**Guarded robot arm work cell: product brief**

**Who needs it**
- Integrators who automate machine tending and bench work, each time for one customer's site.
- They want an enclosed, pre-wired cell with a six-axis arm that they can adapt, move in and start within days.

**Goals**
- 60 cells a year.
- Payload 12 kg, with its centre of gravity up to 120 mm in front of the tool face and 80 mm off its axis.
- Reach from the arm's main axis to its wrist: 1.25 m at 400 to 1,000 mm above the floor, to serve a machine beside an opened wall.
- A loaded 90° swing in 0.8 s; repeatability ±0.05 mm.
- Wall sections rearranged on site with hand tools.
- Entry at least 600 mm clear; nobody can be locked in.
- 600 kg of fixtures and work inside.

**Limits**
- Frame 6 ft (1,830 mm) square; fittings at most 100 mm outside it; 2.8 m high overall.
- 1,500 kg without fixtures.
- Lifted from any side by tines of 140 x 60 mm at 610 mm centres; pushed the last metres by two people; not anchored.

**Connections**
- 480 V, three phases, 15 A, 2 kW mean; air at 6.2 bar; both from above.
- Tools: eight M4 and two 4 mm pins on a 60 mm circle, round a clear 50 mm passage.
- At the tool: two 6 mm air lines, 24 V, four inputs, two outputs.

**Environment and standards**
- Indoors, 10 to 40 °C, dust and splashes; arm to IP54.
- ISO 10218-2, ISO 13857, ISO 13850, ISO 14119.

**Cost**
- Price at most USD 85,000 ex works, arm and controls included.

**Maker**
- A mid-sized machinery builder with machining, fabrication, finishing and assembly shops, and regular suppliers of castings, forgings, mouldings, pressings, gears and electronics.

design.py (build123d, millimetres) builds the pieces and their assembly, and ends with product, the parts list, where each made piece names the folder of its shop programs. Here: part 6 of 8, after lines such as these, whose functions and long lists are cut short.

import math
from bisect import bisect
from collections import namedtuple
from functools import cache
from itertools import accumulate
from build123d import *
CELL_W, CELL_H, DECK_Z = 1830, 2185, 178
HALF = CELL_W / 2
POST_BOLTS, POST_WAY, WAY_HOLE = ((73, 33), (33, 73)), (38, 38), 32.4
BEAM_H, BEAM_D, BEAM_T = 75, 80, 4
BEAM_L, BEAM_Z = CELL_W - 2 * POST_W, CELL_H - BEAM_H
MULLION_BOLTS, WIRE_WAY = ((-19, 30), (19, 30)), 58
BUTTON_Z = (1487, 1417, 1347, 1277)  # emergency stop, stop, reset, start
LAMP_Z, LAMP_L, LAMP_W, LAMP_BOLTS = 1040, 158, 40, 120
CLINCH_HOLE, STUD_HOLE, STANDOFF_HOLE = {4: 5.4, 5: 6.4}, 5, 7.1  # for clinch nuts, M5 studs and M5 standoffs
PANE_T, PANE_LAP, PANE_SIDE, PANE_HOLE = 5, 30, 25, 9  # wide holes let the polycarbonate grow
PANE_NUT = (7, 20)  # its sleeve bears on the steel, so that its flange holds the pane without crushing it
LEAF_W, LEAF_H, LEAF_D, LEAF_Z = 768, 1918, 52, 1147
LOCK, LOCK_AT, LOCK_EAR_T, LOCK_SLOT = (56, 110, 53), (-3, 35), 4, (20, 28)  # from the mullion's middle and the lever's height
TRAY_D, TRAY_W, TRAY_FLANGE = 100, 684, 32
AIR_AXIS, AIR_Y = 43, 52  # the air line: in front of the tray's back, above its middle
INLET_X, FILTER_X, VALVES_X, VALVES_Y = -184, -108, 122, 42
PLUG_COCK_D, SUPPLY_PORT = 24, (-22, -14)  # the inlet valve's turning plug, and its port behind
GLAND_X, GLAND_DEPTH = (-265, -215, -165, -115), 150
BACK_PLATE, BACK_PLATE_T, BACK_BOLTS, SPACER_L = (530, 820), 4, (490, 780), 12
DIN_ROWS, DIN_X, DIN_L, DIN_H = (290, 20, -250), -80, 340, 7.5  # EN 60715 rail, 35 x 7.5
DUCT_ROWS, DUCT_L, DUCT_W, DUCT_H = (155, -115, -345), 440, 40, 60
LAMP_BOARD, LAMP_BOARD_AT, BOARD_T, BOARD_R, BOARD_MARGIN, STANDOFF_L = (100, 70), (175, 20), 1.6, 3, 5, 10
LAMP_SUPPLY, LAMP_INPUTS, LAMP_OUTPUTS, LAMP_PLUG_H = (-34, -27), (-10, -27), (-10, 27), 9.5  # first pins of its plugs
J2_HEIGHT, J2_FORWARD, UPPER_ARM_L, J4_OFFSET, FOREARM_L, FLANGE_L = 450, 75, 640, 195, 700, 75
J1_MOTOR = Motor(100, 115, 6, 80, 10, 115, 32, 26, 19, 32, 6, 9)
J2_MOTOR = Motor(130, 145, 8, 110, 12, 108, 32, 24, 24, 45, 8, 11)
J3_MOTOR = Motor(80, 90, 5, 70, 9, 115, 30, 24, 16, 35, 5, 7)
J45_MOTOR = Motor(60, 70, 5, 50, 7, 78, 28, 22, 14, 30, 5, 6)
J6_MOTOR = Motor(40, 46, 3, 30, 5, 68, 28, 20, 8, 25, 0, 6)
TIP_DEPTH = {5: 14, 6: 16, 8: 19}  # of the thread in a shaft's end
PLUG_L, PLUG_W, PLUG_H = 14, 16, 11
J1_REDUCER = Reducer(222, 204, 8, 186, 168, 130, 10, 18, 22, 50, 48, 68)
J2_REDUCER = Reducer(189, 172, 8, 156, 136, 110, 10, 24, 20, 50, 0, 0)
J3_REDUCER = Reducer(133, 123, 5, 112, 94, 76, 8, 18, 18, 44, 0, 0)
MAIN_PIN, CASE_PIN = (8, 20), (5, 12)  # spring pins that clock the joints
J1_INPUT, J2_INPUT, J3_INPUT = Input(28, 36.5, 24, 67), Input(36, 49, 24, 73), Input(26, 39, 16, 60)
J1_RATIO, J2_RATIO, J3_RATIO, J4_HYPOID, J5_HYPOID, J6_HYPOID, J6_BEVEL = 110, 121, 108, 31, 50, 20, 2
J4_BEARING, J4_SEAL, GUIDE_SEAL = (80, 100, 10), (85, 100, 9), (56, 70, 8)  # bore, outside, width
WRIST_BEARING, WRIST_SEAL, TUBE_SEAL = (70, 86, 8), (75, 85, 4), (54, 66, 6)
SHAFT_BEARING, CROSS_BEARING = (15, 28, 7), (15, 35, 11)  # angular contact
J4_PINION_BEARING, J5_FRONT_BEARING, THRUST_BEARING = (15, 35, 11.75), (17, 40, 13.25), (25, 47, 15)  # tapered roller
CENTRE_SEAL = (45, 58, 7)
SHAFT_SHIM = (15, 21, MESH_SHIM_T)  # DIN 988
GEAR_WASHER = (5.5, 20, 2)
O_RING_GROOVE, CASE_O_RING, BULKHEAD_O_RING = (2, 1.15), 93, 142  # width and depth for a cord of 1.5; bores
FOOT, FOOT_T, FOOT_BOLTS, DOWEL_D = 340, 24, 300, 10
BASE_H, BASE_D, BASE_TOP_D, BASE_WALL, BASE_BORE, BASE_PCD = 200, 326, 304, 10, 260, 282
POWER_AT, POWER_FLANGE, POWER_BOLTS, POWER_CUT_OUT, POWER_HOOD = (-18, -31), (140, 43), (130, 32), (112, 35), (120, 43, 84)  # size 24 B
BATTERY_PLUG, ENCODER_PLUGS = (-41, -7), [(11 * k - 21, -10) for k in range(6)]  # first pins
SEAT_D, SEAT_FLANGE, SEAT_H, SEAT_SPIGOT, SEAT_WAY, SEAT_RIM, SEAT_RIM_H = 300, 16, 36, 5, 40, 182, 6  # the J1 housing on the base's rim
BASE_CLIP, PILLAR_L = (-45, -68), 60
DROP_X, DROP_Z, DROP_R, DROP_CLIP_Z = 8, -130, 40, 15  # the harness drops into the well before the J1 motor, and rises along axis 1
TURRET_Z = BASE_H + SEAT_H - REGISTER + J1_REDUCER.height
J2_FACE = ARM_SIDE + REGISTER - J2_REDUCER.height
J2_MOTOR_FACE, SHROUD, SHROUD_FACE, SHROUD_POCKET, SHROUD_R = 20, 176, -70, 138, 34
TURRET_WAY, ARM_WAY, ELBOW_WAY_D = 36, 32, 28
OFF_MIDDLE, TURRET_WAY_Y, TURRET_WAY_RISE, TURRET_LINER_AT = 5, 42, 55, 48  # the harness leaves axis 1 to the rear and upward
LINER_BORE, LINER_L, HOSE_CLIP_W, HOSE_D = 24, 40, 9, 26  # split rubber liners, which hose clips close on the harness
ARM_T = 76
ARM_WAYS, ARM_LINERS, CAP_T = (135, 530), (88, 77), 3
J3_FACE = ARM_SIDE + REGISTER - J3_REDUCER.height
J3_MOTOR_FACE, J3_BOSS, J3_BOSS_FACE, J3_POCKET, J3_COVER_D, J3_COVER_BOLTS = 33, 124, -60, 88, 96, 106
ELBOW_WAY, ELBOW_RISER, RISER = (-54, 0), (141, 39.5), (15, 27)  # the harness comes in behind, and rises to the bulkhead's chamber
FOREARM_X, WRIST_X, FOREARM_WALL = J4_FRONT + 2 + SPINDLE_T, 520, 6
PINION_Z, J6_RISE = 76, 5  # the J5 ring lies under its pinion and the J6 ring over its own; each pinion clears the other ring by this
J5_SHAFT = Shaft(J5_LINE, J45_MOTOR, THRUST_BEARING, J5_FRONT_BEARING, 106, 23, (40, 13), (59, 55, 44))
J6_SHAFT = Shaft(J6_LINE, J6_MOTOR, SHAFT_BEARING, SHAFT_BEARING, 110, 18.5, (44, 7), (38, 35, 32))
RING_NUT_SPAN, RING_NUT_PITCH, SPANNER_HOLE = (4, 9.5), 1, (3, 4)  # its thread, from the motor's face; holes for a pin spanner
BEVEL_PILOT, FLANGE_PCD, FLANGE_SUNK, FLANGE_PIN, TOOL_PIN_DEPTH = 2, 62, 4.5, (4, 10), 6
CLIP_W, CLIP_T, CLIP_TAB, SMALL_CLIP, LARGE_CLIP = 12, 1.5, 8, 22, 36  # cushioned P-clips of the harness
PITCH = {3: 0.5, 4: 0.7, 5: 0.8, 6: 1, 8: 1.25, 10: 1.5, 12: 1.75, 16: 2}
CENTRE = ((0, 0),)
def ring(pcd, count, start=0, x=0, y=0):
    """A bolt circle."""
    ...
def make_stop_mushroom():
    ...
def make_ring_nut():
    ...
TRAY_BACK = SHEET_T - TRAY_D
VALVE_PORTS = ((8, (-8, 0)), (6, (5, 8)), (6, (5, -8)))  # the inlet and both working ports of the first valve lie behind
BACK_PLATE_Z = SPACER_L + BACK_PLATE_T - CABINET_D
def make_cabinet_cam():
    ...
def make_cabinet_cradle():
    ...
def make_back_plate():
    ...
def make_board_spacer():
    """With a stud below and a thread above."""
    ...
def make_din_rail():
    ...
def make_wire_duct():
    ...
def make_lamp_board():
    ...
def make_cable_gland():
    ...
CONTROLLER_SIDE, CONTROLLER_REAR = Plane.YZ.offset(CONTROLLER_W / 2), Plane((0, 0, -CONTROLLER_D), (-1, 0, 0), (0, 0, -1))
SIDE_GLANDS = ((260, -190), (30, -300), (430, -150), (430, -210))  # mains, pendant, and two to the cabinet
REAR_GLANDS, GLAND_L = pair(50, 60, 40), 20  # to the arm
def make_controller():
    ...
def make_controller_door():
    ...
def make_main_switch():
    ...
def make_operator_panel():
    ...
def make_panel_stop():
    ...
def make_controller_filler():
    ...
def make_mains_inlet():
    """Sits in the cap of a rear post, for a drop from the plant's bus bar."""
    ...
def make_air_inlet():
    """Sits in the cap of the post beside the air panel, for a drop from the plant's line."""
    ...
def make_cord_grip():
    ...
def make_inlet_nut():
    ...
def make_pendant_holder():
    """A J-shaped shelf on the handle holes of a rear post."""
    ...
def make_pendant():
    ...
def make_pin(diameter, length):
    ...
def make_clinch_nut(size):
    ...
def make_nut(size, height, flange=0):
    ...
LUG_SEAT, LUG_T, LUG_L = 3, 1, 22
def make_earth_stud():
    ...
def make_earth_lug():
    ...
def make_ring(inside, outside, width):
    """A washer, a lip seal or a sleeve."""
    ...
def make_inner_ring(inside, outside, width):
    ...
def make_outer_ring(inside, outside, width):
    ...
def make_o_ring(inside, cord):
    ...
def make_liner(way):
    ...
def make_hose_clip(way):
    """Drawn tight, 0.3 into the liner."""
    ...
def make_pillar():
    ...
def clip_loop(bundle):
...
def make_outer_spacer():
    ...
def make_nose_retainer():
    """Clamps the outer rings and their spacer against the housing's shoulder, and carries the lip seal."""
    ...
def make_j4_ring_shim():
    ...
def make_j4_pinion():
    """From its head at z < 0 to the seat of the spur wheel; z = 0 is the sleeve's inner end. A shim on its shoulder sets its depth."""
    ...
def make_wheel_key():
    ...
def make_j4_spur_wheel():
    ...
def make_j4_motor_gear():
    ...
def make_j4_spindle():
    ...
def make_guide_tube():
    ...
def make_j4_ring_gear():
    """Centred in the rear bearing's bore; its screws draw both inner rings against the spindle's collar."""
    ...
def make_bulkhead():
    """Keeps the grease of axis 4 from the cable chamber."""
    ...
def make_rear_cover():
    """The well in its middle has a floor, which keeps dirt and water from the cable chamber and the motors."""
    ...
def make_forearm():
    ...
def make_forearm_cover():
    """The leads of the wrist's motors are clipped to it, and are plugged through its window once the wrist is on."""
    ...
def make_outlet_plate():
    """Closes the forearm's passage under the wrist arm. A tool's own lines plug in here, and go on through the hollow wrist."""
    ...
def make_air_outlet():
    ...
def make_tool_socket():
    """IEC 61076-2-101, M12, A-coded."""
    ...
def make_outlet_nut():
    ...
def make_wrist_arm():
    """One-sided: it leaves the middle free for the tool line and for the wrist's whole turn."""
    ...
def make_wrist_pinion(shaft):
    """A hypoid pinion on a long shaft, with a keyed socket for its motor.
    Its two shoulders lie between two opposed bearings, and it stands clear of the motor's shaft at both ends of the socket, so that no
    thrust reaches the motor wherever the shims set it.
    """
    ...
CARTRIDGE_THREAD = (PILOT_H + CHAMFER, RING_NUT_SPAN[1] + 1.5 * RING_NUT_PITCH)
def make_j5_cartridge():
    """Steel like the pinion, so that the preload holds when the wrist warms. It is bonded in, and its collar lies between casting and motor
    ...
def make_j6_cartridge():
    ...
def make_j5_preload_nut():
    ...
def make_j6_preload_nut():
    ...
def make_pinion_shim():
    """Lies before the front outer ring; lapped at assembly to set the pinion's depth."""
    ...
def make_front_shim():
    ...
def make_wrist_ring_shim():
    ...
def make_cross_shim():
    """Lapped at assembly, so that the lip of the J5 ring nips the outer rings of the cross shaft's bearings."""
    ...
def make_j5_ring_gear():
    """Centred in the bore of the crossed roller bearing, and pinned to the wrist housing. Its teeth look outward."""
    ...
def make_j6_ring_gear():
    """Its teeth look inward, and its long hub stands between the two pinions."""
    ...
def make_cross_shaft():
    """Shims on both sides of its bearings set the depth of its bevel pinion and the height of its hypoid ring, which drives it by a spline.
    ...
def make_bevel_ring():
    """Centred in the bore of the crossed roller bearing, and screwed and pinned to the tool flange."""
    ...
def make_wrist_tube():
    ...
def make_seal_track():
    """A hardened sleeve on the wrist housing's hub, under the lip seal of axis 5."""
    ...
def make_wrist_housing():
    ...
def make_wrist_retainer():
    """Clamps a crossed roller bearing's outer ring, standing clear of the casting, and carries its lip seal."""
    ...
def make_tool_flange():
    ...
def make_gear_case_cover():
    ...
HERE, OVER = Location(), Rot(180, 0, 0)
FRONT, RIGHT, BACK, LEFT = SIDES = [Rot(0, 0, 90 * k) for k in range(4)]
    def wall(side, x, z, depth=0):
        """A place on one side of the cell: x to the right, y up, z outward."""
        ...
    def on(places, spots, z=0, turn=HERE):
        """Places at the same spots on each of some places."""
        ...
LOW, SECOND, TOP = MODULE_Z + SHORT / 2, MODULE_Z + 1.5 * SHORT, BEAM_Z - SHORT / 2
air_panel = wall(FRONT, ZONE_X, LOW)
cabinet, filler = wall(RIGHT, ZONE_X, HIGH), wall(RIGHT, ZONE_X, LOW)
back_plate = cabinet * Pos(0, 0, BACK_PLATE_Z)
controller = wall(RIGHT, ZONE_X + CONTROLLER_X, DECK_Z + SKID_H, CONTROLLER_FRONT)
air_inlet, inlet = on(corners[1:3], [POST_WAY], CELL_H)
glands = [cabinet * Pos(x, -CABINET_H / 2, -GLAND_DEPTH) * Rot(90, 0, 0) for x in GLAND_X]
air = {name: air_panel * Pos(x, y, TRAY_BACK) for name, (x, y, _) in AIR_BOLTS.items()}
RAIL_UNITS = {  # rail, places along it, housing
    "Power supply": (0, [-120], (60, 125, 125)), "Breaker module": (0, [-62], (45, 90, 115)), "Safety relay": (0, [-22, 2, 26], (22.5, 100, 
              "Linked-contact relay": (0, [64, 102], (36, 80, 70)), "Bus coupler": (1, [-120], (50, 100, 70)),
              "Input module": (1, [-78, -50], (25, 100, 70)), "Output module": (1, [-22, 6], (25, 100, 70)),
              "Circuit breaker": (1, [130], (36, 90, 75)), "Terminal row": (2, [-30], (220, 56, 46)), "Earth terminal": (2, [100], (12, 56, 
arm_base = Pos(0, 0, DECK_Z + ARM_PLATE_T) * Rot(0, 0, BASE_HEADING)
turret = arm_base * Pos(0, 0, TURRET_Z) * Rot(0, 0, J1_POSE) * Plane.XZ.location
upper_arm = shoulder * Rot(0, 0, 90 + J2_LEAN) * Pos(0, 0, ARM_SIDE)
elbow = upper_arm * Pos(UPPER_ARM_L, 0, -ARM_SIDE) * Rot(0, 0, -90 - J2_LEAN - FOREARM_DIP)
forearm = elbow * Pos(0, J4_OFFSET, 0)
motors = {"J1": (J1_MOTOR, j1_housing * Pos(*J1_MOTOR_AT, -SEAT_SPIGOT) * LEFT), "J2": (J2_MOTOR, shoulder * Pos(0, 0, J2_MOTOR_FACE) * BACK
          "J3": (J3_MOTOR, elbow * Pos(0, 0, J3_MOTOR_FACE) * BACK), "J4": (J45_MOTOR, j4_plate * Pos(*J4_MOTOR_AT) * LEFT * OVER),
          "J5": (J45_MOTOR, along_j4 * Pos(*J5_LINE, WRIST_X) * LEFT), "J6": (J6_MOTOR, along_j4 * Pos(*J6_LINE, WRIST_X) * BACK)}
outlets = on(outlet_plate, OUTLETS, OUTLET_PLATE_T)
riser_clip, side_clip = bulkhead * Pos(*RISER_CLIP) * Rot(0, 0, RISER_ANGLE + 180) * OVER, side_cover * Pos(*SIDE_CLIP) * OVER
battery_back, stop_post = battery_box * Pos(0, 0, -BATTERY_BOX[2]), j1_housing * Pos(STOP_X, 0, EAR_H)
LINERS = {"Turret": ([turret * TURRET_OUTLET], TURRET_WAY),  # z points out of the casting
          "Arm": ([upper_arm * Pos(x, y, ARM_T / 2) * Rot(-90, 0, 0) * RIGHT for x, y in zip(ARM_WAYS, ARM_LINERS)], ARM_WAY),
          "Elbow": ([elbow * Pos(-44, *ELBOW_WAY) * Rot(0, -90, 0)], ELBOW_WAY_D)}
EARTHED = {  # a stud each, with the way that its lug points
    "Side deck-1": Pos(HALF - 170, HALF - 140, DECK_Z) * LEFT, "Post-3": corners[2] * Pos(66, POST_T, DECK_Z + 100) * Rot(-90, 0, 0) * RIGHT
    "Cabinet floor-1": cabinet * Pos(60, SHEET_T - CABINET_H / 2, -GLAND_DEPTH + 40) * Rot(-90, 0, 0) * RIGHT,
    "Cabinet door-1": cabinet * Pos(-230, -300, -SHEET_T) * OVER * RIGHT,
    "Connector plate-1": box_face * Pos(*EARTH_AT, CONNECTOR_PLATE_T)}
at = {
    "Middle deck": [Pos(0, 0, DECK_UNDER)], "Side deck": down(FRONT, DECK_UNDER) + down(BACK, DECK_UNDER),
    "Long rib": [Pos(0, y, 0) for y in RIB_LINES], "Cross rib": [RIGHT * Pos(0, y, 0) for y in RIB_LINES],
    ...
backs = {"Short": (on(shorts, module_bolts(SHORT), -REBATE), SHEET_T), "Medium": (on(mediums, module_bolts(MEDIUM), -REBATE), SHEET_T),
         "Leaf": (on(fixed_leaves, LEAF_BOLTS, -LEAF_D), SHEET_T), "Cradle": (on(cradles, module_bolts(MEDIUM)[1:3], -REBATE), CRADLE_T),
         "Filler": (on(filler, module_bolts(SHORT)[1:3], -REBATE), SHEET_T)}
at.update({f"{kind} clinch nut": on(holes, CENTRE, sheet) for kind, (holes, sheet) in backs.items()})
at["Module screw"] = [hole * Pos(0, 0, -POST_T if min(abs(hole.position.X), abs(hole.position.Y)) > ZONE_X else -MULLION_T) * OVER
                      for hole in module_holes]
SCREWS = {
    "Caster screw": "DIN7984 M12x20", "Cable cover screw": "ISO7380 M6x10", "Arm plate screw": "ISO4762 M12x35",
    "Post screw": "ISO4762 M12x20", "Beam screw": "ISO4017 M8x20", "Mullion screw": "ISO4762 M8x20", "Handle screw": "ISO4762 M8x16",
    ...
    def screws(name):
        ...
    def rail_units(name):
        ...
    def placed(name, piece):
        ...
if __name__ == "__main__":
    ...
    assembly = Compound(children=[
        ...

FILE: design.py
        *placed("Cabinet cam", make_cabinet_cam()),  # Cabinet cam
        *screws("Cam screw"),  # Cam screw
        *placed("Cabinet cradle", make_cabinet_cradle()),  # Cabinet cradle
        *screws("Cradle screw"),  # Cradle screw
        *placed("Cabinet clinch nut", make_clinch_nut(5)),  # Cabinet clinch nut
        *placed("Cable gland", make_cable_gland()),  # Cable gland
        *placed("Gland nut", make_ring_nut()),  # Gland nut
        *placed("Plate spacer", make_ring(5, STANDOFF_HOLE, SPACER_L)),  # Plate spacer
        *placed("Back plate", make_back_plate()),  # Back plate
        *screws("Back plate screw"),  # Back plate screw
        *placed("DIN rail", make_din_rail()),  # DIN rail
        *placed("Wire duct", make_wire_duct()),  # Wire duct
        *screws("Rail screw"),  # Rail screw
        *rail_units("Power supply"),  # Power supply
        *rail_units("Breaker module"),  # Breaker module
        *rail_units("Safety relay"),  # Safety relay
        *rail_units("Linked-contact relay"),  # Linked-contact relay
        *rail_units("Bus coupler"),  # Bus coupler
        *rail_units("Input module"),  # Input module
        *rail_units("Output module"),  # Output module
        *rail_units("Circuit breaker"),  # Circuit breaker
        *rail_units("Terminal row"),  # Terminal row
        *rail_units("Earth terminal"),  # Earth terminal
        *placed("Lamp board spacer", make_board_spacer()),  # Lamp board spacer
        *placed("Lamp board", make_lamp_board()),  # Lamp board
        *screws("Lamp board screw"),  # Lamp board screw
        *placed("Controller", make_controller()),  # Controller
        *placed("Controller door", make_controller_door()),  # Controller door
        *placed("Main switch", make_main_switch()),  # Main switch
        *placed("Operator panel", make_operator_panel()),  # Operator panel
        *screws("Controller door screw"),  # Controller door screw
        *screws("Panel screw"),  # Panel screw
        *placed("Controller emergency stop", make_panel_stop()),  # Controller emergency stop
        *placed("Controller stop head", make_stop_mushroom()),  # Controller stop head
        *screws("Skid screw"),  # Skid screw
        *placed("Controller filler", make_controller_filler()),  # Controller filler
        *screws("Filler screw, thread lock"),  # Filler screw, thread lock
        *placed("Mains inlet", make_mains_inlet()),  # Mains inlet
        *placed("Air inlet", make_air_inlet()),  # Air inlet
        *placed("Cord grip", make_cord_grip()),  # Cord grip
        *placed("Inlet nut", make_inlet_nut()),  # Inlet nut
        *placed("Earth stud", make_earth_stud()),  # Earth stud
        *placed("Earth lug", make_earth_lug()),  # Earth lug
        *placed("Earth nut", make_nut(6, 6, 14.2)),  # Earth nut
        *placed("Pendant holder", make_pendant_holder()),  # Pendant holder
        *screws("Holder screw"),  # Holder screw
        *placed("Holder nut", make_nut(8, 6.8)),  # Holder nut
        *placed("Teach pendant", make_pendant()),  # Teach pendant
        *placed("Foot dowel", make_pin(DOWEL_D, 30)),  # Foot dowel
        *placed("Arm base", make_arm_base()),  # Arm base
        *screws("Foot screw"),  # Foot screw
        *placed("Connector plate", make_connector_plate()),  # Connector plate
        *screws("Connector plate screw"),  # Connector plate screw
        *placed("Power connector", make_power_connector()),  # Power connector
        *screws("Power connector screw"),  # Power connector screw
        *placed("Encoder connector", make_connector()),  # Encoder connector
        *placed("Air fitting", make_air_fitting()),  # Air fitting
        *placed("Connector nut", make_ring_nut()),  # Connector nut
        *placed("Battery box", make_battery_box()),  # Battery box
        *screws("Battery screw"),  # Battery screw
        *placed("Battery board spacer", make_board_spacer()),  # Battery board spacer
        *placed("Battery board", make_battery_board()),  # Battery board
        *screws("Battery board screw"),  # Battery board screw
        *placed("J1 housing", make_j1_housing()),  # J1 housing
        *screws("J1 housing screw"),  # J1 housing screw
        *placed("Stop post", make_stop_post()),  # Stop post
        *placed("Stop buffer", make_stop_buffer()),  # Stop buffer
        *screws("Stop screw"),  # Stop screw
        *placed("Base pin", make_pin(*MAIN_PIN)),  # Base pin
        *placed("Centre tube", make_centre_tube()),  # Centre tube
        *placed("Grease lid", make_grease_lid()),  # Grease lid
        *placed("Centre seal", make_ring(*CENTRE_SEAL)),  # Centre seal
        *placed("Clip pillar", make_pillar()),  # Clip pillar
        *placed("Harness hanger", make_harness_hanger()),  # Harness hanger
        *screws("Hanger screw"),  # Hanger screw
        *placed("Base clip", make_p_clip(LARGE_CLIP, 6)),  # Base clip
        *screws("Base clip screw"),  # Base clip screw
        *placed("Case pin", make_pin(*CASE_PIN)),  # Case pin
        *placed("Carrier pin", make_pin(*MAIN_PIN)),  # Carrier pin
        *placed("Grease inlet plug", make_grease_plug()),  # Grease inlet plug
        *placed("Grease outlet plug", make_grease_plug()),  # Grease outlet plug
        *placed("J1 reducer case", make_reducer_case(J1_REDUCER)),  # J1 reducer case
        *placed("J1 reducer carrier", make_reducer_carrier(J1_REDUCER, J1_INPUT, TURRET_Z - BASE_H + SEAT_SPIGOT)),  # J1 reducer carrier
        *screws("J1 case screw"),  # J1 case screw
        *screws("J1 carrier screw"),  # J1 carrier screw
        *placed("J1 motor", make_stator(J1_MOTOR)),  # J1 motor
        *placed("J1 rotor", make_rotor(J1_MOTOR)),  # J1 rotor
        *placed("J1 brake", make_brake(J1_MOTOR)),  # J1 brake
        *placed("J1 encoder", make_encoder(J1_MOTOR)),  # J1 encoder
        *placed("J2 motor", make_stator(J2_MOTOR)),  # J2 motor
        *placed("J2 rotor", make_rotor(J2_MOTOR)),  # J2 rotor
        *placed("J2 brake", make_brake(J2_MOTOR)),  # J2 brake
        *placed("J2 encoder", make_encoder(J2_MOTOR)),  # J2 encoder
        *placed("J3 motor", make_stator(J3_MOTOR)),  # J3 motor
        *placed("J3 rotor", make_rotor(J3_MOTOR)),  # J3 rotor
        *placed("J3 brake", make_brake(J3_MOTOR)),  # J3 brake
        *placed("J3 encoder", make_encoder(J3_MOTOR)),  # J3 encoder
        *placed("J4 motor", make_stator(J45_MOTOR)),  # J4 motor
        *placed("J4 rotor", make_rotor(J45_MOTOR)),  # J4 rotor
        *placed("J4 brake", make_brake(J45_MOTOR)),  # J4 brake
        *placed("J4 encoder", make_encoder(J45_MOTOR)),  # J4 encoder
        *placed("J5 motor", make_stator(J45_MOTOR)),  # J5 motor
        *placed("J5 rotor", make_rotor(J45_MOTOR)),  # J5 rotor
        *placed("J5 brake", make_brake(J45_MOTOR)),  # J5 brake
        *placed("J5 encoder", make_encoder(J45_MOTOR)),  # J5 encoder
        *placed("J6 motor", make_stator(J6_MOTOR)),  # J6 motor
        *placed("J6 rotor", make_rotor(J6_MOTOR)),  # J6 rotor
        *placed("J6 brake", make_brake(J6_MOTOR)),  # J6 brake
        *placed("J6 encoder", make_encoder(J6_MOTOR)),  # J6 encoder
        *screws("J1 motor screw"),  # J1 motor screw
        *screws("J2 motor screw"),  # J2 motor screw
        *screws("J3 motor screw"),  # J3 motor screw
        *screws("J4 motor screw"),  # J4 motor screw
        *screws("J5 motor screw"),  # J5 motor screw
        *screws("J6 motor screw"),  # J6 motor screw
        *placed("J1 input gear", make_input_gear(J1_INPUT, J1_MOTOR)),  # J1 input gear
        *placed("J2 input gear", make_input_gear(J2_INPUT, J2_MOTOR)),  # J2 input gear
        *placed("J3 input gear", make_input_gear(J3_INPUT, J3_MOTOR)),  # J3 input gear
        *screws("J1 draw bolt"),  # J1 draw bolt
        *screws("J2 draw bolt"),  # J2 draw bolt
        *screws("J3 draw bolt"),  # J3 draw bolt
        *placed("J1 O-ring", make_o_ring(J1_MOTOR.pilot + 2, 2)),  # J1 O-ring
        *placed("J2 O-ring", make_o_ring(J2_MOTOR.pilot + 2, 2)),  # J2 O-ring
        *placed("J3 O-ring", make_o_ring(J3_MOTOR.pilot + 2, 2)),  # J3 O-ring
        *placed("J4 O-ring", make_o_ring(J45_MOTOR.pilot + 2, 2)),  # J4 O-ring
        *placed("J5 O-ring", make_o_ring(J45_MOTOR.pilot + 2, 2)),  # J5 O-ring
        *placed("J6 O-ring", make_o_ring(J6_MOTOR.pilot + 2, 2)),  # J6 O-ring
        *placed("Turret", make_turret()),  # Turret
        *placed("J2 motor cover", make_j2_cover()),  # J2 motor cover
        *screws("J2 cover screw"),  # J2 cover screw
        *placed("J2 reducer case", make_reducer_case(J2_REDUCER)),  # J2 reducer case
        *placed("J2 reducer carrier", make_reducer_carrier(J2_REDUCER, J2_INPUT, J2_MOTOR_FACE - J2_FACE)),  # J2 reducer carrier
        *screws("J2 case screw"),  # J2 case screw
        *placed("Upper arm", make_upper_arm()),  # Upper arm
        *placed("Core plug", make_core_plug()),  # Core plug
        *placed("Shoulder ring", make_shoulder_ring()),  # Shoulder ring
        *placed("Elbow ring", make_elbow_ring()),  # Elbow ring
        *screws("J2 carrier screw"),  # J2 carrier screw
        *screws("J3 carrier screw"),  # J3 carrier screw
        *placed("Turret liner", make_liner(TURRET_WAY)),  # Turret liner
        *placed("Elbow liner", make_liner(ELBOW_WAY_D)),  # Elbow liner
        *placed("Arm liner", make_liner(ARM_WAY)),  # Arm liner
        *placed("Turret hose clip", make_hose_clip(TURRET_WAY)),  # Turret hose clip
        *placed("Elbow hose clip", make_hose_clip(ELBOW_WAY_D)),  # Elbow hose clip
        *placed("Arm hose clip", make_hose_clip(ARM_WAY)),  # Arm hose clip
        *placed("Shoulder cap", make_shoulder_cap()),  # Shoulder cap
        *placed("Elbow cap", make_elbow_cap()),  # Elbow cap
        *screws("Cap screw"),  # Cap screw
        *placed("Elbow housing", make_elbow_housing()),  # Elbow housing
        *placed("J3 reducer case", make_reducer_case(J3_REDUCER)),  # J3 reducer case
        *placed("J3 reducer carrier", make_reducer_carrier(J3_REDUCER, J3_INPUT, J3_MOTOR_FACE - J3_FACE)),  # J3 reducer carrier
        *screws("J3 case screw"),  # J3 case screw
        *placed("J3 motor cover", make_j3_cover()),  # J3 motor cover
        *screws("J3 cover screw"),  # J3 cover screw
        *placed("Elbow cover", make_elbow_cover()),  # Elbow cover
        *screws("Elbow cover screw"),  # Elbow cover screw
        *placed("J4 gear plate", make_j4_gear_plate()),  # J4 gear plate
        *screws("J4 plate screw"),  # J4 plate screw
        *placed("Pinion sleeve", make_pinion_sleeve()),  # Pinion sleeve
        *placed("J4 hypoid pinion", make_j4_pinion()),  # J4 hypoid pinion
        *placed("J4 pinion bearing outer", make_outer_ring(*J4_PINION_BEARING)),  # J4 pinion bearing outer
        *placed("J4 pinion bearing inner", make_inner_ring(*J4_PINION_BEARING)),  # J4 pinion bearing inner
        *placed("J4 pinion spacer", make_j4_pinion_spacer()),  # J4 pinion spacer
        *placed("Shaft shim", make_ring(*SHAFT_SHIM)),  # Shaft shim
        *placed("Wheel key", make_wheel_key()),  # Wheel key
        *placed("J4 spur wheel", make_j4_spur_wheel()),  # J4 spur wheel
        *placed("J4 motor gear", make_j4_motor_gear()),  # J4 motor gear
        *placed("Gear washer", make_ring(*GEAR_WASHER)),  # Gear washer
        *screws("Gear screw, thread lock"),  # Gear screw, thread lock
        *placed("J4 gear cover", make_j4_gear_cover()),  # J4 gear cover
        *screws("J4 cover screw"),  # J4 cover screw
        *placed("J4 bearing outer", make_outer_ring(*J4_BEARING)),  # J4 bearing outer
        *placed("J4 bearing inner", make_inner_ring(*J4_BEARING)),  # J4 bearing inner
        *placed("J4 lip seal", make_ring(*J4_SEAL)),  # J4 lip seal
        *placed("J4 spindle", make_j4_spindle()),  # J4 spindle

        *placed("Spindle spacer", make_spindle_spacer()),  # Spindle spacer
        *placed("Outer spacer", make_outer_spacer()),  # Outer spacer
        *placed("Nose retainer", make_nose_retainer()),  # Nose retainer
        *screws("Nose screw"),  # Nose screw
        *placed("Spindle pin", make_pin(*CASE_PIN)),  # Spindle pin
        *placed("J4 ring shim", make_j4_ring_shim()),  # J4 ring shim
        *placed("Guide tube", make_guide_tube()),  # Guide tube
        *placed("J4 hypoid ring", make_j4_ring_gear()),  # J4 hypoid ring
        *screws("J4 ring screw"),  # J4 ring screw
        *screws("Spindle screw"),  # Spindle screw
        *placed("Bulkhead", make_bulkhead()),  # Bulkhead
        *placed("Bulkhead O-ring", make_o_ring(BULKHEAD_O_RING, 1.5)),  # Bulkhead O-ring
        *placed("Guide tube seal", make_ring(*GUIDE_SEAL)),  # Guide tube seal
        *screws("Bulkhead screw"),  # Bulkhead screw
        *placed("Riser clip", make_p_clip(SMALL_CLIP, 4)),  # Riser clip
        *screws("Riser clip screw"),  # Riser clip screw
        *placed("J4 grease plug", make_grease_plug()),  # J4 grease plug
        *placed("Wrist grease plug", make_grease_plug()),  # Wrist grease plug
        *placed("Rear cover", make_rear_cover()),  # Rear cover
        *screws("Rear cover screw"),  # Rear cover screw
        *placed("Forearm", make_forearm()),  # Forearm
        *placed("Forearm cover", make_forearm_cover()),  # Forearm cover
        *screws("Forearm cover screw"),  # Forearm cover screw
        *placed("Forearm clip", make_p_clip(SMALL_CLIP, 5)),  # Forearm clip
        *screws("Forearm clip screw"),  # Forearm clip screw
        *placed("Forearm clip nut", make_nut(5, 7.1, 11.8)),  # Forearm clip nut
        *placed("Outlet plate", make_outlet_plate()),  # Outlet plate
        *placed("Air outlet", make_air_outlet()),  # Air outlet
        *placed("Tool socket", make_tool_socket()),  # Tool socket
        *placed("Outlet nut", make_outlet_nut()),  # Outlet nut
        *placed("Wrist arm", make_wrist_arm()),  # Wrist arm
        *screws("Wrist arm screw"),  # Wrist arm screw
        *placed("Wrist dowel", make_pin(6, 16)),  # Wrist dowel
        *placed("J5 hypoid pinion", make_wrist_pinion(J5_SHAFT)),  # J5 hypoid pinion
        *placed("J6 hypoid pinion", make_wrist_pinion(J6_SHAFT)),  # J6 hypoid pinion
        *placed("J5 thrust bearing outer", make_outer_ring(*THRUST_BEARING)),  # J5 thrust bearing outer
        *placed("J5 thrust bearing inner", make_inner_ring(*THRUST_BEARING)),  # J5 thrust bearing inner
        *placed("J5 pinion bearing outer", make_outer_ring(*J5_FRONT_BEARING)),  # J5 pinion bearing outer
        *placed("J5 pinion bearing inner", make_inner_ring(*J5_FRONT_BEARING)),  # J5 pinion bearing inner
        *placed("Wrist pinion bearing outer", make_outer_ring(*SHAFT_BEARING)),  # Wrist pinion bearing outer
        *placed("Wrist pinion bearing inner", make_inner_ring(*SHAFT_BEARING)),  # Wrist pinion bearing inner
        *placed("Pinion shim", make_pinion_shim()),  # Pinion shim
        *placed("Cross shim", make_cross_shim()),  # Cross shim
        *placed("J5 cartridge", make_j5_cartridge()),  # J5 cartridge
        *placed("J6 cartridge", make_j6_cartridge()),  # J6 cartridge
        *placed("J5 preload nut", make_j5_preload_nut()),  # J5 preload nut
        *placed("J6 preload nut", make_j6_preload_nut()),  # J6 preload nut
        *placed("Front shim", make_front_shim()),  # Front shim
        *placed("Wrist ring shim", make_wrist_ring_shim()),  # Wrist ring shim
        *placed("Seal track", make_seal_track()),  # Seal track
        *placed("Crossed roller bearing outer", make_outer_ring(*WRIST_BEARING)),  # Crossed roller bearing outer
        *placed("Crossed roller bearing inner", make_inner_ring(*WRIST_BEARING)),  # Crossed roller bearing inner
        *placed("Wrist retainer", make_wrist_retainer()),  # Wrist retainer
        *placed("Wrist lip seal", make_ring(*WRIST_SEAL)),  # Wrist lip seal
        *screws("Retainer screw"),  # Retainer screw
        *placed("Wrist housing", make_wrist_housing()),  # Wrist housing
        *placed("J5 hypoid ring", make_j5_ring_gear()),  # J5 hypoid ring
        *screws("J5 ring screw"),  # J5 ring screw
        *placed("Ring pin", make_pin(*CASE_PIN)),  # Ring pin
        *placed("J6 hypoid ring", make_j6_ring_gear()),  # J6 hypoid ring
        *placed("J6 ring washer", make_ring(*GEAR_WASHER)),  # J6 ring washer
        *screws("J6 ring screw, thread lock"),  # J6 ring screw, thread lock
        *placed("J6 bevel pinion", make_cross_shaft()),  # J6 bevel pinion
        *placed("Cross shaft bearing outer", make_outer_ring(*CROSS_BEARING)),  # Cross shaft bearing outer
        *placed("Cross shaft bearing inner", make_inner_ring(*CROSS_BEARING)),  # Cross shaft bearing inner
        *placed("Gear case cover", make_gear_case_cover()),  # Gear case cover
        *placed("Gear case O-ring", make_o_ring(CASE_O_RING, 1.5)),  # Gear case O-ring
        *screws("Gear case screw"),  # Gear case screw
        *placed("J6 bevel ring", make_bevel_ring()),  # J6 bevel ring
        *placed("Wrist tube", make_wrist_tube()),  # Wrist tube
        *placed("Wrist tube seal", make_ring(*TUBE_SEAL)),  # Wrist tube seal
        *placed("Tool flange", make_tool_flange()),  # Tool flange
        *screws("Flange screw"),  # Flange screw
        *placed("Flange pin", make_pin(*FLANGE_PIN)),  # Flange pin
        *placed("Short clinch nut", make_clinch_nut(5)),  # Short clinch nut
        *placed("Medium clinch nut", make_clinch_nut(5)),  # Medium clinch nut
        *placed("Leaf clinch nut", make_clinch_nut(5)),  # Leaf clinch nut
        *placed("Cradle clinch nut", make_clinch_nut(5)),  # Cradle clinch nut
        *placed("Filler clinch nut", make_clinch_nut(5)),  # Filler clinch nut
        *screws("Module screw"),  # Module screw
    ])

    # ------------------------------------------------------------ Ways of the cables and air lines
    Station = namedtuple("Station", "body spot radius")
    BEND, POWER, SIGNAL, TUBE, MAINS, EARTH = 3.5, "black rubber", "#3a3d40 plastic", "black plastic", "#55585b plastic", "#9bc53d plastic"

    def way(place, *spots, body="frame", radius=0):
        return [Station(body, (place * Pos(*spot)).position, radius) for spot in spots]

    def legs_of(stations):
        return [(b.spot - a.spot).normalized() for a, b in zip(stations, stations[1:])]

    def beside(stations, place, *aside):
        """The way of one lead in a bundle; aside is where it lies across the first leg."""
        offset, legs, moved = (place * Pos(*aside)).position - place.position, legs_of(stations), []
        for station, into, out in zip(stations, [legs[0], *legs], [*legs, legs[-1]]):
            mitre = offset - into * (offset.dot(into + out) / (1 + into.dot(out)))
            inward = out - into * out.dot(into)
            nearer = offset.dot(inward.normalized()) if station.radius and inward.length > 0.01 else 0
            moved.append(station._replace(spot=station.spot + mitre, radius=station.radius - nearer))
            offset = mitre - out * mitre.dot(out)
        return moved

    def cable(diameter, finish, stations):
        """Straight runs, joined by bends of BEND diameters, or of their own radius but three diameters at least."""
        legs = legs_of(stations)
        through = [(*stations[0][:2], legs[0])]
        for (link, spot, radius), into, out in zip(stations[1:], legs, legs[1:]):
            radius, half = max(radius, 3 * diameter) if radius else BEND * diameter, math.radians(into.get_angle(out)) / 2
            cut, crest = radius * math.tan(half), (link, spot + (out - into) * (radius * math.tan(half / 2) / math.cos(half) / 2),
                                                   (into + out).normalized())
            through += [(link, spot - into * cut, into), *[crest] * (half > 0.4), (link, spot + out * cut, out)] if cut > 1 else [crest]
        through.append((*stations[-1][:2], legs[-1]))
        return {"d": diameter, "finish": finish,
                "through": [[link, [round(v, 2) for v in spot], [round(v, 4) for v in heading]] for link, spot, heading in through]}

    # The arm's harness: a power lead and an encoder lead for each motor, and two air lines and a signal lead for the tool. Its two loops behind
    #   shoulder and elbow run in hoses and hold the slack for the whole ranges of axes 2 and 3; along axes 1 and 4 it twists. It is clamped on both
    #   sides of each of these four axes. The leads are PUR robot cable, rated for a twist of 360 deg/m each way. From the hanger's lowest clip to
    #   the turret they lie loose, untied and greased; they are clamped straight with axis 1 on its zero marks, in the middle of its stroke.
    LINKS = dict(zip(motors, ("frame", "turret", "elbow", "elbow", "forearm", "forearm")))
    ENCODER_D, AIR_D, LAY, BUNDLE_R, LOOP_R = 4.5, 6, 6.5, 30, 90
    LAID = ring(17.4, 10, 126)  # thin and thick leads in turn, round the power lead of axis 3
    IN_BUNDLE = {"J2": ((0, -16.6), (9.5, -11.5)), "J3": ((0, 0), LAID[8]), "J4": (LAID[1], LAID[0]), "J5": (LAID[5], LAID[4]),
                 "J6": (LAID[3], LAID[2]), "tool": (LAID[7], LAID[9], LAID[6])}
    ROUND_J3_MOTOR = {"J4": ((0.5, -2), (-0.5, -2)), "J5": ((0.5, -1), (-0.5, -1)), "J6": ((0.5, 0), (-0.5, 0)),
                      "tool": ((0.5, 1), (-0.5, 1), (0.5, 1.9))}
    IN_RISER = {"J5": ((-3.05, -2.5), (-2.3, -7.8)), "J6": ((3.05, -2.5), (2.3, -7.8)), "tool": ((3.05, 3.6), (-3.05, 3.6), (0, 8))}
    run_z = BASE_H - SEAT_SPIGOT - PILLAR_L - CLIP_OVER
    base_run = way(arm_base, (-135, DROP_Y, run_z), (DROP_X, DROP_Y, run_z), (DROP_X, DROP_Y, DROP_Z), (DROP_X, 0, DROP_Z), (DROP_X, 0, 0),
                   radius=DROP_R)
    turret_run = way(turret, (-OFF_MIDDLE, 0, 0), body="turret")
    turret_liner, *arm_liners, elbow_liner = (way(place, (0, 0, LINER_L), body=link) for link, name in (
        ("turret", "Turret"), ("upper arm", "Arm"), ("elbow", "Elbow")) for place in LINERS[name][0])
    shoulder_loop = (way(turret * TURRET_OUTLET, (0, 0, 85), body="turret", radius=LOOP_R)  # 720 between clamps: it swings clear of the controller
                     + way(turret, (-225, 255, -65), (-630, 290, 105), body="turret", radius=LOOP_R)
                     + way(upper_arm, (ARM_WAYS[0], 215, ARM_T / 2), body="upper arm", radius=LOOP_R))
    elbow_loop = (way(upper_arm, (ARM_WAYS[1], 170, ARM_T / 2), (350, 410, 20), body="upper arm", radius=LOOP_R)  # 970: it passes under the barrel
                  + way(elbow, (-380, -260, 30), (-150, *ELBOW_WAY), body="elbow", radius=LOOP_R))
    arm_run = (way(turret, (-OFF_MIDDLE, TURRET_WAY_Y, 0), body="turret", radius=BUNDLE_R) + shoulder_loop
               + way(upper_arm, (ARM_WAYS[0], 56, ARM_T / 2), (400, 62, ARM_T / 2), (ARM_WAYS[1], 32, ARM_T / 2), body="upper arm", radius=BUNDLE_R)
               + elbow_loop + way(elbow, (-33, *ELBOW_WAY), body="elbow"))
    elbow_run = way(elbow, (-8, -56, 0), (30, -55, 0), (55, -27, 0), (66, 2, 0), (88, 16, 0), body="elbow", radius=BUNDLE_R)
    riser = (way(elbow, (ELBOW_RISER[0], 50, ELBOW_RISER[1]), (ELBOW_RISER[0], 133, ELBOW_RISER[1]), (ELBOW_RISER[0] - 9, J4_OFFSET, 0), body="elbow",
                 radius=24) + way(forearm, (FOREARM_X + 40, 0, 0), body="forearm", radius=BUNDLE_R))
    side_run = way(side_clip, *[(x, *clip_loop(SMALL_CLIP)) for x in (-20, 40)], body="forearm", radius=24)

    def to_plug(axis, k):
        """The end of a power (0) or an encoder (1) lead. At axes 2 and 3 it comes down a corner of the motor, at axes 5 and 6 from the side."""
        motor, place = motors[axis]
        width, y, z = power_plug(motor) if k == 0 else (0, 0, -motor.stator - motor.brake - 1 - PLUG_L / 2)
        rim, corner = encoder_diameter(motor) / 2, motor.pcd * math.sqrt(0.125) + 6
        ends = {"x": Vector((width, rim + PLUG_H)[k], y, z), "y": Vector(0, y + width / 2, z) if k == 0 else Vector(rim + PLUG_H / 2, PLUG_W / 2, z)}
        side = "y" if axis == "J6" or k == 1 and axis in ("J2", "J3", "J4") else "x"
        end, out = ends[side], Vector(side == "x", side == "y")
        if axis in ("J2", "J3"):
            spot = (corner - 1, corner + 3) if k == 0 else (corner + 4.5, corner - 4)
            spots = [(*spot, -62), (*spot, z)]
        elif axis == "J1":
            spots = [Vector(70, -85, z + 15), Vector(70 + 8 * k, y, z)]
        elif axis == "J4":
            spots = [end + out * 32]
        else:
            turn = end + out * (PINION_Z + J6_RISE * (axis == "J6") - 10 - end.dot(out))
            spots = [turn + (0, 0, 50), turn]
        return way(place, *spots, end, body=LINKS[axis])

    def in_harness(user, k):
        """The way of the k-th lead of a motor or of the tool, for as long as it stays in the bundle."""
        stations = []
        if user in IN_BUNDLE:
            left, back = IN_BUNDLE[user][k]  # the same in base and turret, so that the leads rise untwisted when axis 1 stands at zero
            trunk = turret_run + (way(turret, (-OFF_MIDDLE, 54, 0), body="turret") if user == "J2" else arm_run)
            stations += beside(base_run, arm_base, 0, -left, -back - OFF_MIDDLE)[:-1] + beside(trunk, turret, -back, 0, -left)[1:]
        if user in ROUND_J3_MOTOR:
            stations += beside(elbow_run, elbow, 0, *(LAY * v for v in ROUND_J3_MOTOR[user][k]))
        if user in IN_RISER:
            stations += beside(riser + side_run, elbow, IN_RISER[user][k][0], 0, IN_RISER[user][k][1])
        return stations

    def motor_lead(axis, k):
        number = list(motors).index(axis)
        pin, back = ((42.5 - 17 * number, 0), -POWER_INSERT) if k == 0 else (ring(13, 6)[number], -22)
        start = way(at[("Power connector", "Encoder connector")[k]][0], (*pin, back), (*pin, (-68, -50)[k]))
        return cable((motors[axis][0].lead, ENCODER_D)[k], (POWER, SIGNAL)[k], start + in_harness(axis, k) + to_plug(axis, k))

    def tool_line(k, source, diameter, finish):
        end = way(outlets[k], (0, 0, -30), (0, 0, -16), body="forearm")
        return cable(diameter, finish, way(source, (0, 0, -22), (0, 0, -50)) + in_harness("tool", k)[:-1] + tool_turn[k] + end)

    battery_board, pendant = at["Battery board"][0], at["Teach pendant"][0]
    tool_turn = [[last._replace(spot=last.spot + (before.spot - last.spot) * 0.3)] for *_, before, last in (in_harness("tool", k) for k in range(3))]
    harness = [
        *[motor_lead(axis, k) for axis in motors for k in range(2)],
        *[tool_line(k, fitting, AIR_D, TUBE) for k, fitting in enumerate(at["Air fitting"])],
        tool_line(2, at["Encoder connector"][0], ENCODER_D, SIGNAL),
        cable(HOSE_D, POWER, turret_liner + shoulder_loop + arm_liners[0]), cable(HOSE_D, POWER, arm_liners[1] + elbow_loop + elbow_liner),
        cable(3, POWER, way(battery_back, (-20, 23, 0), (-20, 23, -STANDOFF_L - 36))
              + way(battery_board, (*BATTERY_PLUG, 36), (*BATTERY_PLUG, BOARD_T))),
        *[cable(2.5, SIGNAL, way(battery_board, (*plug, BOARD_T), (*plug, 24 + 3 * k))
                + way(at["Encoder connector"][0], (*pin, -62 - 3 * k), (*pin, -22)))
          for k, (plug, pin) in enumerate(zip(ENCODER_PLUGS[::-1], ring(17, 6, 30)))],
    ]

    # The cell: up the control mullion, along a top beam, down the posts and over the deck.
    control_side, side_glands, rear_glands = wall(RIGHT, 0, 0), on(controller * CONTROLLER_SIDE.location, SIDE_GLANDS,
            GLAND_L), on(controller * CONTROLLER_REAR.location, REAR_GLANDS, GLAND_L)
    IN_GLAND, FIELD_D, LANE_Z, LANE_DEPTH, POST_LINE = [(0, 0), *ring(8.4, 6)], 4, 1120, 66, HALF - POST_WAY[0]
    lock_top = LEAF_Z + LOCK_AT[1] + LOCK[1] / 2

    def from_cabinet(gland, k=0, aside=(0, 0), drop=88):
        """From the terminal row down through a gland."""
        x, y = DIN_X - 132 + 42 * gland + 5 * k, DIN_ROWS[2] - 22
        return way(back_plate, (x, y, 28), (x, y, -GLAND_DEPTH - BACK_PLATE_Z)) + way(glands[gland], (*aside, -50), (*aside, drop))

    def up_mullion(gland, k, lane, *spots):
        return from_cabinet(gland, k, IN_GLAND[k]) + way(control_side, (lane, LANE_Z, -LANE_DEPTH), *spots)

    def to_air_panel(k, x, y):
        beam, aside = BEAM_Z + BEAM_H / 2 + 5 * k - 2, 5 * k - 2
        return (up_mullion(1, k, -23 - 5 * k, (-5, BEAM_Z - 60, -WIRE_WAY - aside), (-5, beam, -WIRE_WAY - aside), (60 - HALF, beam, -WIRE_WAY - 2),
                           (aside - POST_LINE, BEAM_Z - 80, -POST_WAY[1]), (aside - POST_LINE, LOW + 70, -POST_WAY[1]),
                           (140 - HALF, LOW + 70 + aside, -140)) + way(air_panel, (x, y, -TRAY_D - 45), (x, y, TRAY_BACK)))

    def into(place, *heights):
        return way(place, *[(0, 0, z) for z in heights])

    def over_deck(connector, start, gland, diameter, lane, wide):
        x, z, turn = rear_glands[gland].position.X - lane, DECK_Z + diameter / 2, into(at[connector][0], start, wide)
        return cable(diameter, POWER, turn + way(HERE, (x, turn[1].spot.Y, z), (x, 150, z)) + into(rear_glands[gland], lane, 0))

    def to_lug(host, reach, body="frame"):
        return way(EARTHED[host], (LUG_L + reach, 0, LUG_SEAT + 2), (LUG_L, 0, LUG_SEAT + 2), body=body)

    def from_earth_terminal(x):
        return way(back_plate, *[(DIN_X + RAIL_UNITS["Earth terminal"][1][0] + x, DIN_ROWS[2] - 22, z) for z in (28, 82)])

    earth_bar, earth_lane = controller * CONTROLLER_SIDE.location, rear_glands[0].position.X - 90
    earth_leads = [cable(4.5, EARTH, stations) for stations in (
        way(earth_bar, (30, -130, 0), (30, -130, 30)) + to_lug("Side deck-1", 20), way(earth_bar, (30, -90, 0), (30, -90, 110))
        + to_lug("Post-3", 45),
        way(controller * CONTROLLER_REAR.location, (130, 40, 0), (130, 40, 90))
        + way(HERE, (earth_lane, 150, DECK_Z + 2.3), (earth_lane, -300, DECK_Z + 2.3), (earth_lane, -300, DECK_Z + 70))
        + to_lug("Connector plate-1", 60),
        from_earth_terminal(3) + to_lug("Cabinet floor-1", 40),
        from_earth_terminal(-3) + way(cabinet, (-100, -240, -70), (-255, -240, -70), (-255, -385, -60))
        + to_lug("Cabinet door-1", 60, "cabinet door"))]

    cell_cables = [
        cable(12, MAINS, into(inlet, -50) + way(HERE, *[(v, v, side_glands[0].position.Z) for v in (POST_LINE, HALF - 125)])
              + into(side_glands[0], 94, 0)),
        over_deck("Power connector", POWER_HOOD[2] + POWER_GLAND, 1, 22, 110, 195), over_deck("Encoder connector", 46, 0, 10, 70, 235),
        cable(7, POWER, way(pendant, (-36, 0, 30), (-36, 60 - pendant.position.Z, 30))
              + way(HERE, (-POST_LINE, POST_LINE, 60), (-POST_LINE, POST_LINE, 240), (-800, 800, 240), (-660, 800, DECK_Z + 3.5),
                    (480, 800, DECK_Z + 3.5)) + into(side_glands[1], 90, 0)),
        *[cable(d, finish, from_cabinet(gland, drop=505) + way(side_glands[gland], (71, 0, 70), (0, 0, 70), (0, 0, 0)))
          for gland, d, finish in ((2, 10, POWER), (3, 9, MAINS))],
        *[cable(FIELD_D, POWER, up_mullion(0, k, 5 * k - 18, (5 * k - 18, z, -LANE_DEPTH), (0, z, -42))) for k, z in enumerate(BUTTON_Z)],
        cable(FIELD_D, POWER, up_mullion(0, 4, 17, (5, BEAM_Z - 60, -WIRE_WAY), (5, BEAM_Z + 10, -WIRE_WAY), (0, CELL_H - 30, -WIRE_WAY),
                                         (0, CELL_H + 20, -WIRE_WAY))),
        cable(FIELD_D, POWER, up_mullion(0, 5, 22, (22, lock_top + 35, -LANE_DEPTH), (18, lock_top + 35, -30), (18, lock_top, -30))),
        cable(FIELD_D, POWER, up_mullion(0, 6, 0, (0, LAMP_Z, -LANE_DEPTH), (0, LAMP_Z, 0))),
        cable(FIELD_D, POWER, to_air_panel(0, VALVES_X + 9, VALVES_Y)), cable(FIELD_D, POWER, to_air_panel(1, FILTER_X, AIR_Y + 8)),
        cable(8, TUBE, into(air_inlet, -10, -70)
              + way(control_side, (-POST_LINE, BEAM_Z - 60, 8 - POST_WAY[1]), (-POST_LINE, LOW + AIR_Y + SUPPLY_PORT[1], 8 - POST_WAY[1]),
                    (160 - HALF, LOW + AIR_Y + SUPPLY_PORT[1], -160)) + way(air["Inlet valve"], (*SUPPLY_PORT, -62), (*SUPPLY_PORT, 12))),
        cable(8, TUBE, into(air["Filter regulator"], 12, -36) + way(air["Valve block"], (*VALVE_PORTS[0][1], -36), (*VALVE_PORTS[0][1], 12))),
        *[cable(AIR_D, TUBE, way(air["Valve block"], (*port, 12), (*port, -90 + 20 * k))
                + way(HERE, (400, -700 - 12 * k, DECK_Z + 3), (180, -560 - 12 * k, DECK_Z + 3)) + into(fitting, 120, 8))
          for k, ((_, port), fitting) in enumerate(zip(VALVE_PORTS[1:], at["Air fitting"]))],
    ]

    # In the cabinet each lead runs from its unit through the nearest slot of a duct.
    def terminal(name, number, up, x=0):
        row, spots, (_, height, _) = RAIL_UNITS[name]
        return DIN_X + spots[number - 1] + x, DIN_ROWS[row] + up * height / 2, row - (up > 0), []

    def board_plug(x, y):
        x, y = LAMP_BOARD_AT[0] + x, LAMP_BOARD_AT[1] + y
        return x, y + math.copysign(16, y - LAMP_BOARD_AT[1]), int(y < LAMP_BOARD_AT[1]), [(x, y, STANDOFF_L + BOARD_T + LAMP_PLUG_H), (x, y, 38)]

    def ducted(k, start, end):
        z, lane, halves = 15 + 4 * (k % 4), 4 * (k // 4) - 6, []
        for x, y, duct, riser in (start, end):
            slot, line, level = max(min(40 * (x // 40) + 20, 180), -180), DUCT_ROWS[duct], 38 if riser else z
            side = math.copysign(1, y - line)
            halves.append([*(riser or [(x, y, z)]), (x, y - 10 * side, level), (slot, line + 30 * side, z), (slot, line + lane, z)])
        round_end = [(-DUCT_L / 2 - 22 - lane, half[-1][1], z) for half in halves] if start[2] != end[2] else []
        return cable(3.5, MAINS, way(back_plate, *halves[0], *round_end, *halves[1][::-1]))

    row_at = lambda x: terminal("Terminal row", 1, 1, x)
    cabinet_leads = [ducted(k, *ends) for k, ends in enumerate((
        (row_at(-70), terminal("Circuit breaker", 1, -1)), (terminal("Circuit breaker", 1, 1), terminal("Power supply", 1, -1, 8)),
        (terminal("Earth terminal", 1, 1), terminal("Power supply", 1, -1, 16)),
        (terminal("Power supply", 1, -1, 26), terminal("Breaker module", 1, -1, -10)), (terminal("Breaker module", 1, -1), row_at(-80)),
        (terminal("Breaker module", 1, -1, 10), terminal("Bus coupler", 1, 1, 10)),
        *[(terminal("Safety relay", n, -1), row_at(20 * n - 60)) for n in (1, 2, 3)],
        *[(terminal("Safety relay", 2, -1, 4 * n), terminal("Linked-contact relay", n, -1)) for n in (1, 2)],
        (terminal("Input module", 1, -1), row_at(20)), (terminal("Input module", 2, -1), row_at(30)), (terminal("Output module", 1, -1), row_at(70)),
        (terminal("Output module", 2, -1), board_plug(*LAMP_INPUTS)), (row_at(90), board_plug(*LAMP_SUPPLY)),
        (board_plug(*LAMP_OUTPUTS), row_at(100)),
        (terminal("Safety relay", 2, -1, -6), row_at(-30)), *[(row_at(10 * n - 25), terminal("Safety relay", n, -1, -9)) for n in (1, 2)],  # reset
        (terminal("Safety relay", 1, -1, 6), terminal("Safety relay", 2, -1, 4)),
        (terminal("Breaker module", 1, -1, 18), terminal("Linked-contact relay", 1, -1, -10)),  # the valves' coils, through both relays
        (terminal("Linked-contact relay", 1, -1, 10), terminal("Linked-contact relay", 2, -1, -10)),
        (terminal("Linked-contact relay", 2, -1, 10), row_at(80))))]

    # ------------------------------------------------------------ The product
    CREAM, DARK, YELLOW, GREY = "#dedccd paint", "#45484b paint", "#d9b92e paint", "#55585b paint"
    STEEL, SHEET, CAST, BAR = "mild steel S235", "steel DC01", "aluminium A356", "aluminium 6061-T6"

    def made(material, finish, *names):
        return {name: {"folder": name.lower().replace(" ", "_"), "material": material, "finish": finish} for name in names}

    def bought(what, material, finish, grams, *threads):
        return {"bought": what, "material": material, "finish": finish, "grams": grams,
                **({"threads": [t for group in threads for t in group]} if threads else {})}

    def threads(size, start, end, spots=CENTRE, plane=Plane.XY, male=False, pitch=None):
        point = lambda x, y, z: list(plane.from_local_coords((x, y, z)))
        return [{"male": male, "d": size, "pitch": pitch or PITCH[size], "from": point(x, y, start), "to": point(x, y, end)} for x, y in spots]

    def barrel_thread(length):
        return threads(22, 0, -length, male=True, pitch=1.5)

    def servo(axis, what, grams):
        """Stator, rotor, brake and encoder of one motor."""
        size, reach = motors[axis][0].tip, motors[axis][0].reach
        tip = [threads(size, reach, reach - TIP_DEPTH[size])] if size else []
        return {f"{axis} motor": bought(what, "aluminium", "black paint", 0.6 * grams),
                f"{axis} rotor": bought(what, "steel", "steel", 0.22 * grams, *tip),
                f"{axis} brake": bought(what, "steel", "blackened steel", 0.15 * grams),
                f"{axis} encoder": bought(what, "PBT", "#c0281e plastic", 0.03 * grams)}

    def reducer(axis, r, what, grams, gear_grams):
        return {f"{axis} reducer case": bought(what, "steel", DARK, 0.4 * grams), f"{axis} input gear": bought(what, "steel", "steel", gear_grams),
                f"{axis} reducer carrier": bought(what, "steel", "steel", 0.58 * grams,
                                                  threads(r.out_screw, r.height, r.height - 18, output_bolts(r)))}

    def bearing(name, what, grams):
        return {f"{name} {race}": bought(what, "bearing steel", "steel", grams / 2) for race in ("outer", "inner")}

    def spring_pin(pin):
        return bought("spring pin ISO 8752 {}x{}".format(*pin), "spring steel", "blackened steel", round(0.004 * pin[0] ** 2 * pin[1], 1))

    CASTER = "heavy levelling caster 96 mm, 1000 kg, steel yoke, with retractable pad"
    GUARD_LOCK = ("guard lock 24 V 6 W, spring to lock, power to release, with detented escape release and auxiliary key release, "
                  "two safety channels that watch its coded actuator and its bolt")
    LEVER_SET, ESCAPE_SET = "door lever set, 9 mm square", "inside door handle for a 9 mm square"
    TOWER = "tower light 24 V 3 W with buzzer"
    CONTROLLER = "robot controller 480 V 3 ph 15 A: main switch, transformer, six-axis servo amplifier, main board, stop board, fans"
    STOP = "emergency stop button 22 mm, 2 NC contacts"
    INLET, FILTER = "lockable 3/2 air inlet valve G1/4 with exhaust silencer", "filter regulator G1/4 with digital pressure sensor"
    TURN, PANEL_STOP = "quarter-turn latch M22", "emergency stop button 22 mm with wide collar, 2 NC contacts"
    J4_SET, J5_SET, J6_SET = (f"hypoid reducer set {ratio}:1, matched and lapped" for ratio in (J4_HYPOID, J5_HYPOID, J6_HYPOID))
    BEVEL_SET = f"spiral bevel reducer set {J6_BEVEL}:1, matched and lapped"
    RING_NUT = bought("ring nut M22x1.5", "brass", "nickel", 10, threads(22, 0, 6, pitch=1.5))
    FLANGE_NUT = bought("flanged lock nut DIN 6926 M5", "steel", "zinc steel", 2, threads(5, 0, 7.1))
    WELD_NUT = bought("square weld nut DIN 928 M8", STEEL, CREAM, 8, threads(8, 0, 6.5))
    BOARD_SPACER = bought("hexagon spacer M3x10, male-female", "brass", "nickel", 2, threads(3, 0, -4, male=True), threads(3, STANDOFF_L, 2))
    SERVO_400 = "AC servo motor 400 W 1.27 N m 5000 rpm, 60 frame, with shaft oil seal, 24 V brake 1.5 N m and absolute encoder"

    pieces = {
        **made(STEEL, CREAM, "Middle deck", "Side deck", "Long rib", "Cross rib", "Middle skirt", "End skirt", "Caster plate", "Post", "Post plate",
               "Top beam", "Beam plate", "Mullion", "Control mullion", "Mullion plate", "Pivot block", "Stay lug", "Cabinet cradle",
               "Pendant holder", "Well floor", "Stay block"),

        **made(SHEET, CREAM, "Short frame", "Medium frame", "Door leaf", "Fixed leaf", "Leaf rail", "Leaf gusset", "Air tray", "Controller filler",
               "Cable cover"),
        **made(SHEET, DARK, "Band", "Door band", "Sign plate", "Connector plate"),
        **made(SHEET, GREY, "Cabinet body", "Cabinet top", "Cabinet floor", "Cabinet door"),
        **made("PC", "clear", "Short pane", "Medium pane", "Lower pane", "Upper pane"),
        **made(STEEL, "zinc steel", "Door latch", "Door stay", "Buffer plate", "Cabinet cam", "Back plate", "Harness hanger"),
        **made(STEEL, "blackened steel", "Arm plate"), **made("phosphor bronze", "bronze", "Thrust washer"),
        **made("FR4", "green", "Lamp board", "Battery board"),
        # The aluminium castings are heat-treated to T6 before they are machined
        **made("cast iron", DARK, "Arm base", "J1 housing"), **made(CAST, YELLOW, "Turret", "Upper arm", "Elbow housing", "Forearm"),
        **made(CAST, DARK, "Wrist arm", "Wrist housing", "J4 gear cover"),
        **made("PA12", YELLOW, "J2 motor cover", "J3 motor cover"), **made("PA12", DARK, "Rear cover"),
        **made("aluminium 5052-H32", YELLOW, "Shoulder cap", "Elbow cap", "Forearm cover", "Elbow cover"),
        **made("aluminium 5052-H32", DARK, "Gear case cover", "Outlet plate"),
        **made(BAR, YELLOW, "Core plug", "Nose retainer"), **made(BAR, DARK, "J4 gear plate"),
        **made(BAR, "aluminium", "Guide tube", "Wrist tube", "Bulkhead", "Centre tube", "Grease lid"),
        **made("structural steel S355", "blackened steel", "Stop post"),
        **made("steel C45", "blackened steel", "J4 spindle", "Pinion sleeve", "Wrist retainer", "Tool flange", "Shoulder ring", "Elbow ring"),
        **made("steel C45", "steel", "J4 pinion spacer", "Spindle spacer", "Outer spacer", "Pinion shim", "Front shim", "Seal track"),
        **{name: {**entry, "threads": threads(motors[axis][0].pilot, *span, male=male, pitch=RING_NUT_PITCH)} for axis in ("J5", "J6")
           for part, span, male in (("cartridge", CARTRIDGE_THREAD, False), ("preload nut", RING_NUT_SPAN, True))
           for name, entry in made("steel C45", "steel", f"{axis} {part}").items()},
        **made(SHEET, "steel", "J4 ring shim", "Wrist ring shim", "Cross shim"),
        **made("case-hardening steel 16MnCr5", "steel", "J4 spur wheel", "J4 motor gear"),
        **{name: {"bought": designation} for name, designation in SCREWS.items()},
        # A caster's yoke swivels under the heads of its screws
        "Caster screw": bought("low-head socket cap screw DIN 7984 M12x20", "steel", "blackened steel", 27, threads(12, 0, -20, male=True)),
        "Band screw, thread lock": {"bought": SCREWS["Band screw, thread lock"], "finish": "blackened steel"},
        **{f"{kind} stud": {"bought": "STUD M5x15", "finish": CREAM} for kind in ("Short", "Medium", "Leaf", "Lock")},
        **{f"{kind} nut": bought("self-locking sleeve nut M5, sleeve {} x 5, flange {}".format(*PANE_NUT), "steel", "zinc steel", 6,
                                 threads(5, -PANE_T, 6))
           for kind in ("Short", "Medium", "Leaf")},
        "Tray nut": FLANGE_NUT, "Lock nut": FLANGE_NUT,
        **{f"{kind} nut": RING_NUT for kind in ("Rose", "Button", "Tower", "Quarter-turn", "Gland", "Connector")},
        "Foot dowel": {"bought": f"ISO2338 {DOWEL_D}x30"}, "Wrist dowel": {"bought": "ISO2338 6x16"}, "Door bumper": {"bought": "FOOT 16x3"},
        **{f"{kind} clinch nut": {"bought": "CLINCH M5"} for kind in (*backs, "Cabinet")},
        **{f"{kind} clinch nut": {"bought": "CLINCH M4"} for kind in ("Band", "Hinge")},
        "Post nut": WELD_NUT, "Beam nut": WELD_NUT, "Stay washer": {"bought": "ISO7089 M12"},
        "Holder nut": {"bought": "ISO4032 M8"}, "Plate spacer": {"bought": f"STANDOFF M5x{SPACER_L}"},
        "Earth stud": bought("weld-on earth stud M6 with contact collar", STEEL, "copper", 5, threads(6, LUG_SEAT, 12.5, male=True)),
        "Earth lug": bought("ring lug M6 for 4 mm2", "copper", "tin", 2),
        "Earth nut": bought("serrated flange nut DIN 6923 M6", "steel", "zinc steel", 3, threads(6, 0, 6)),
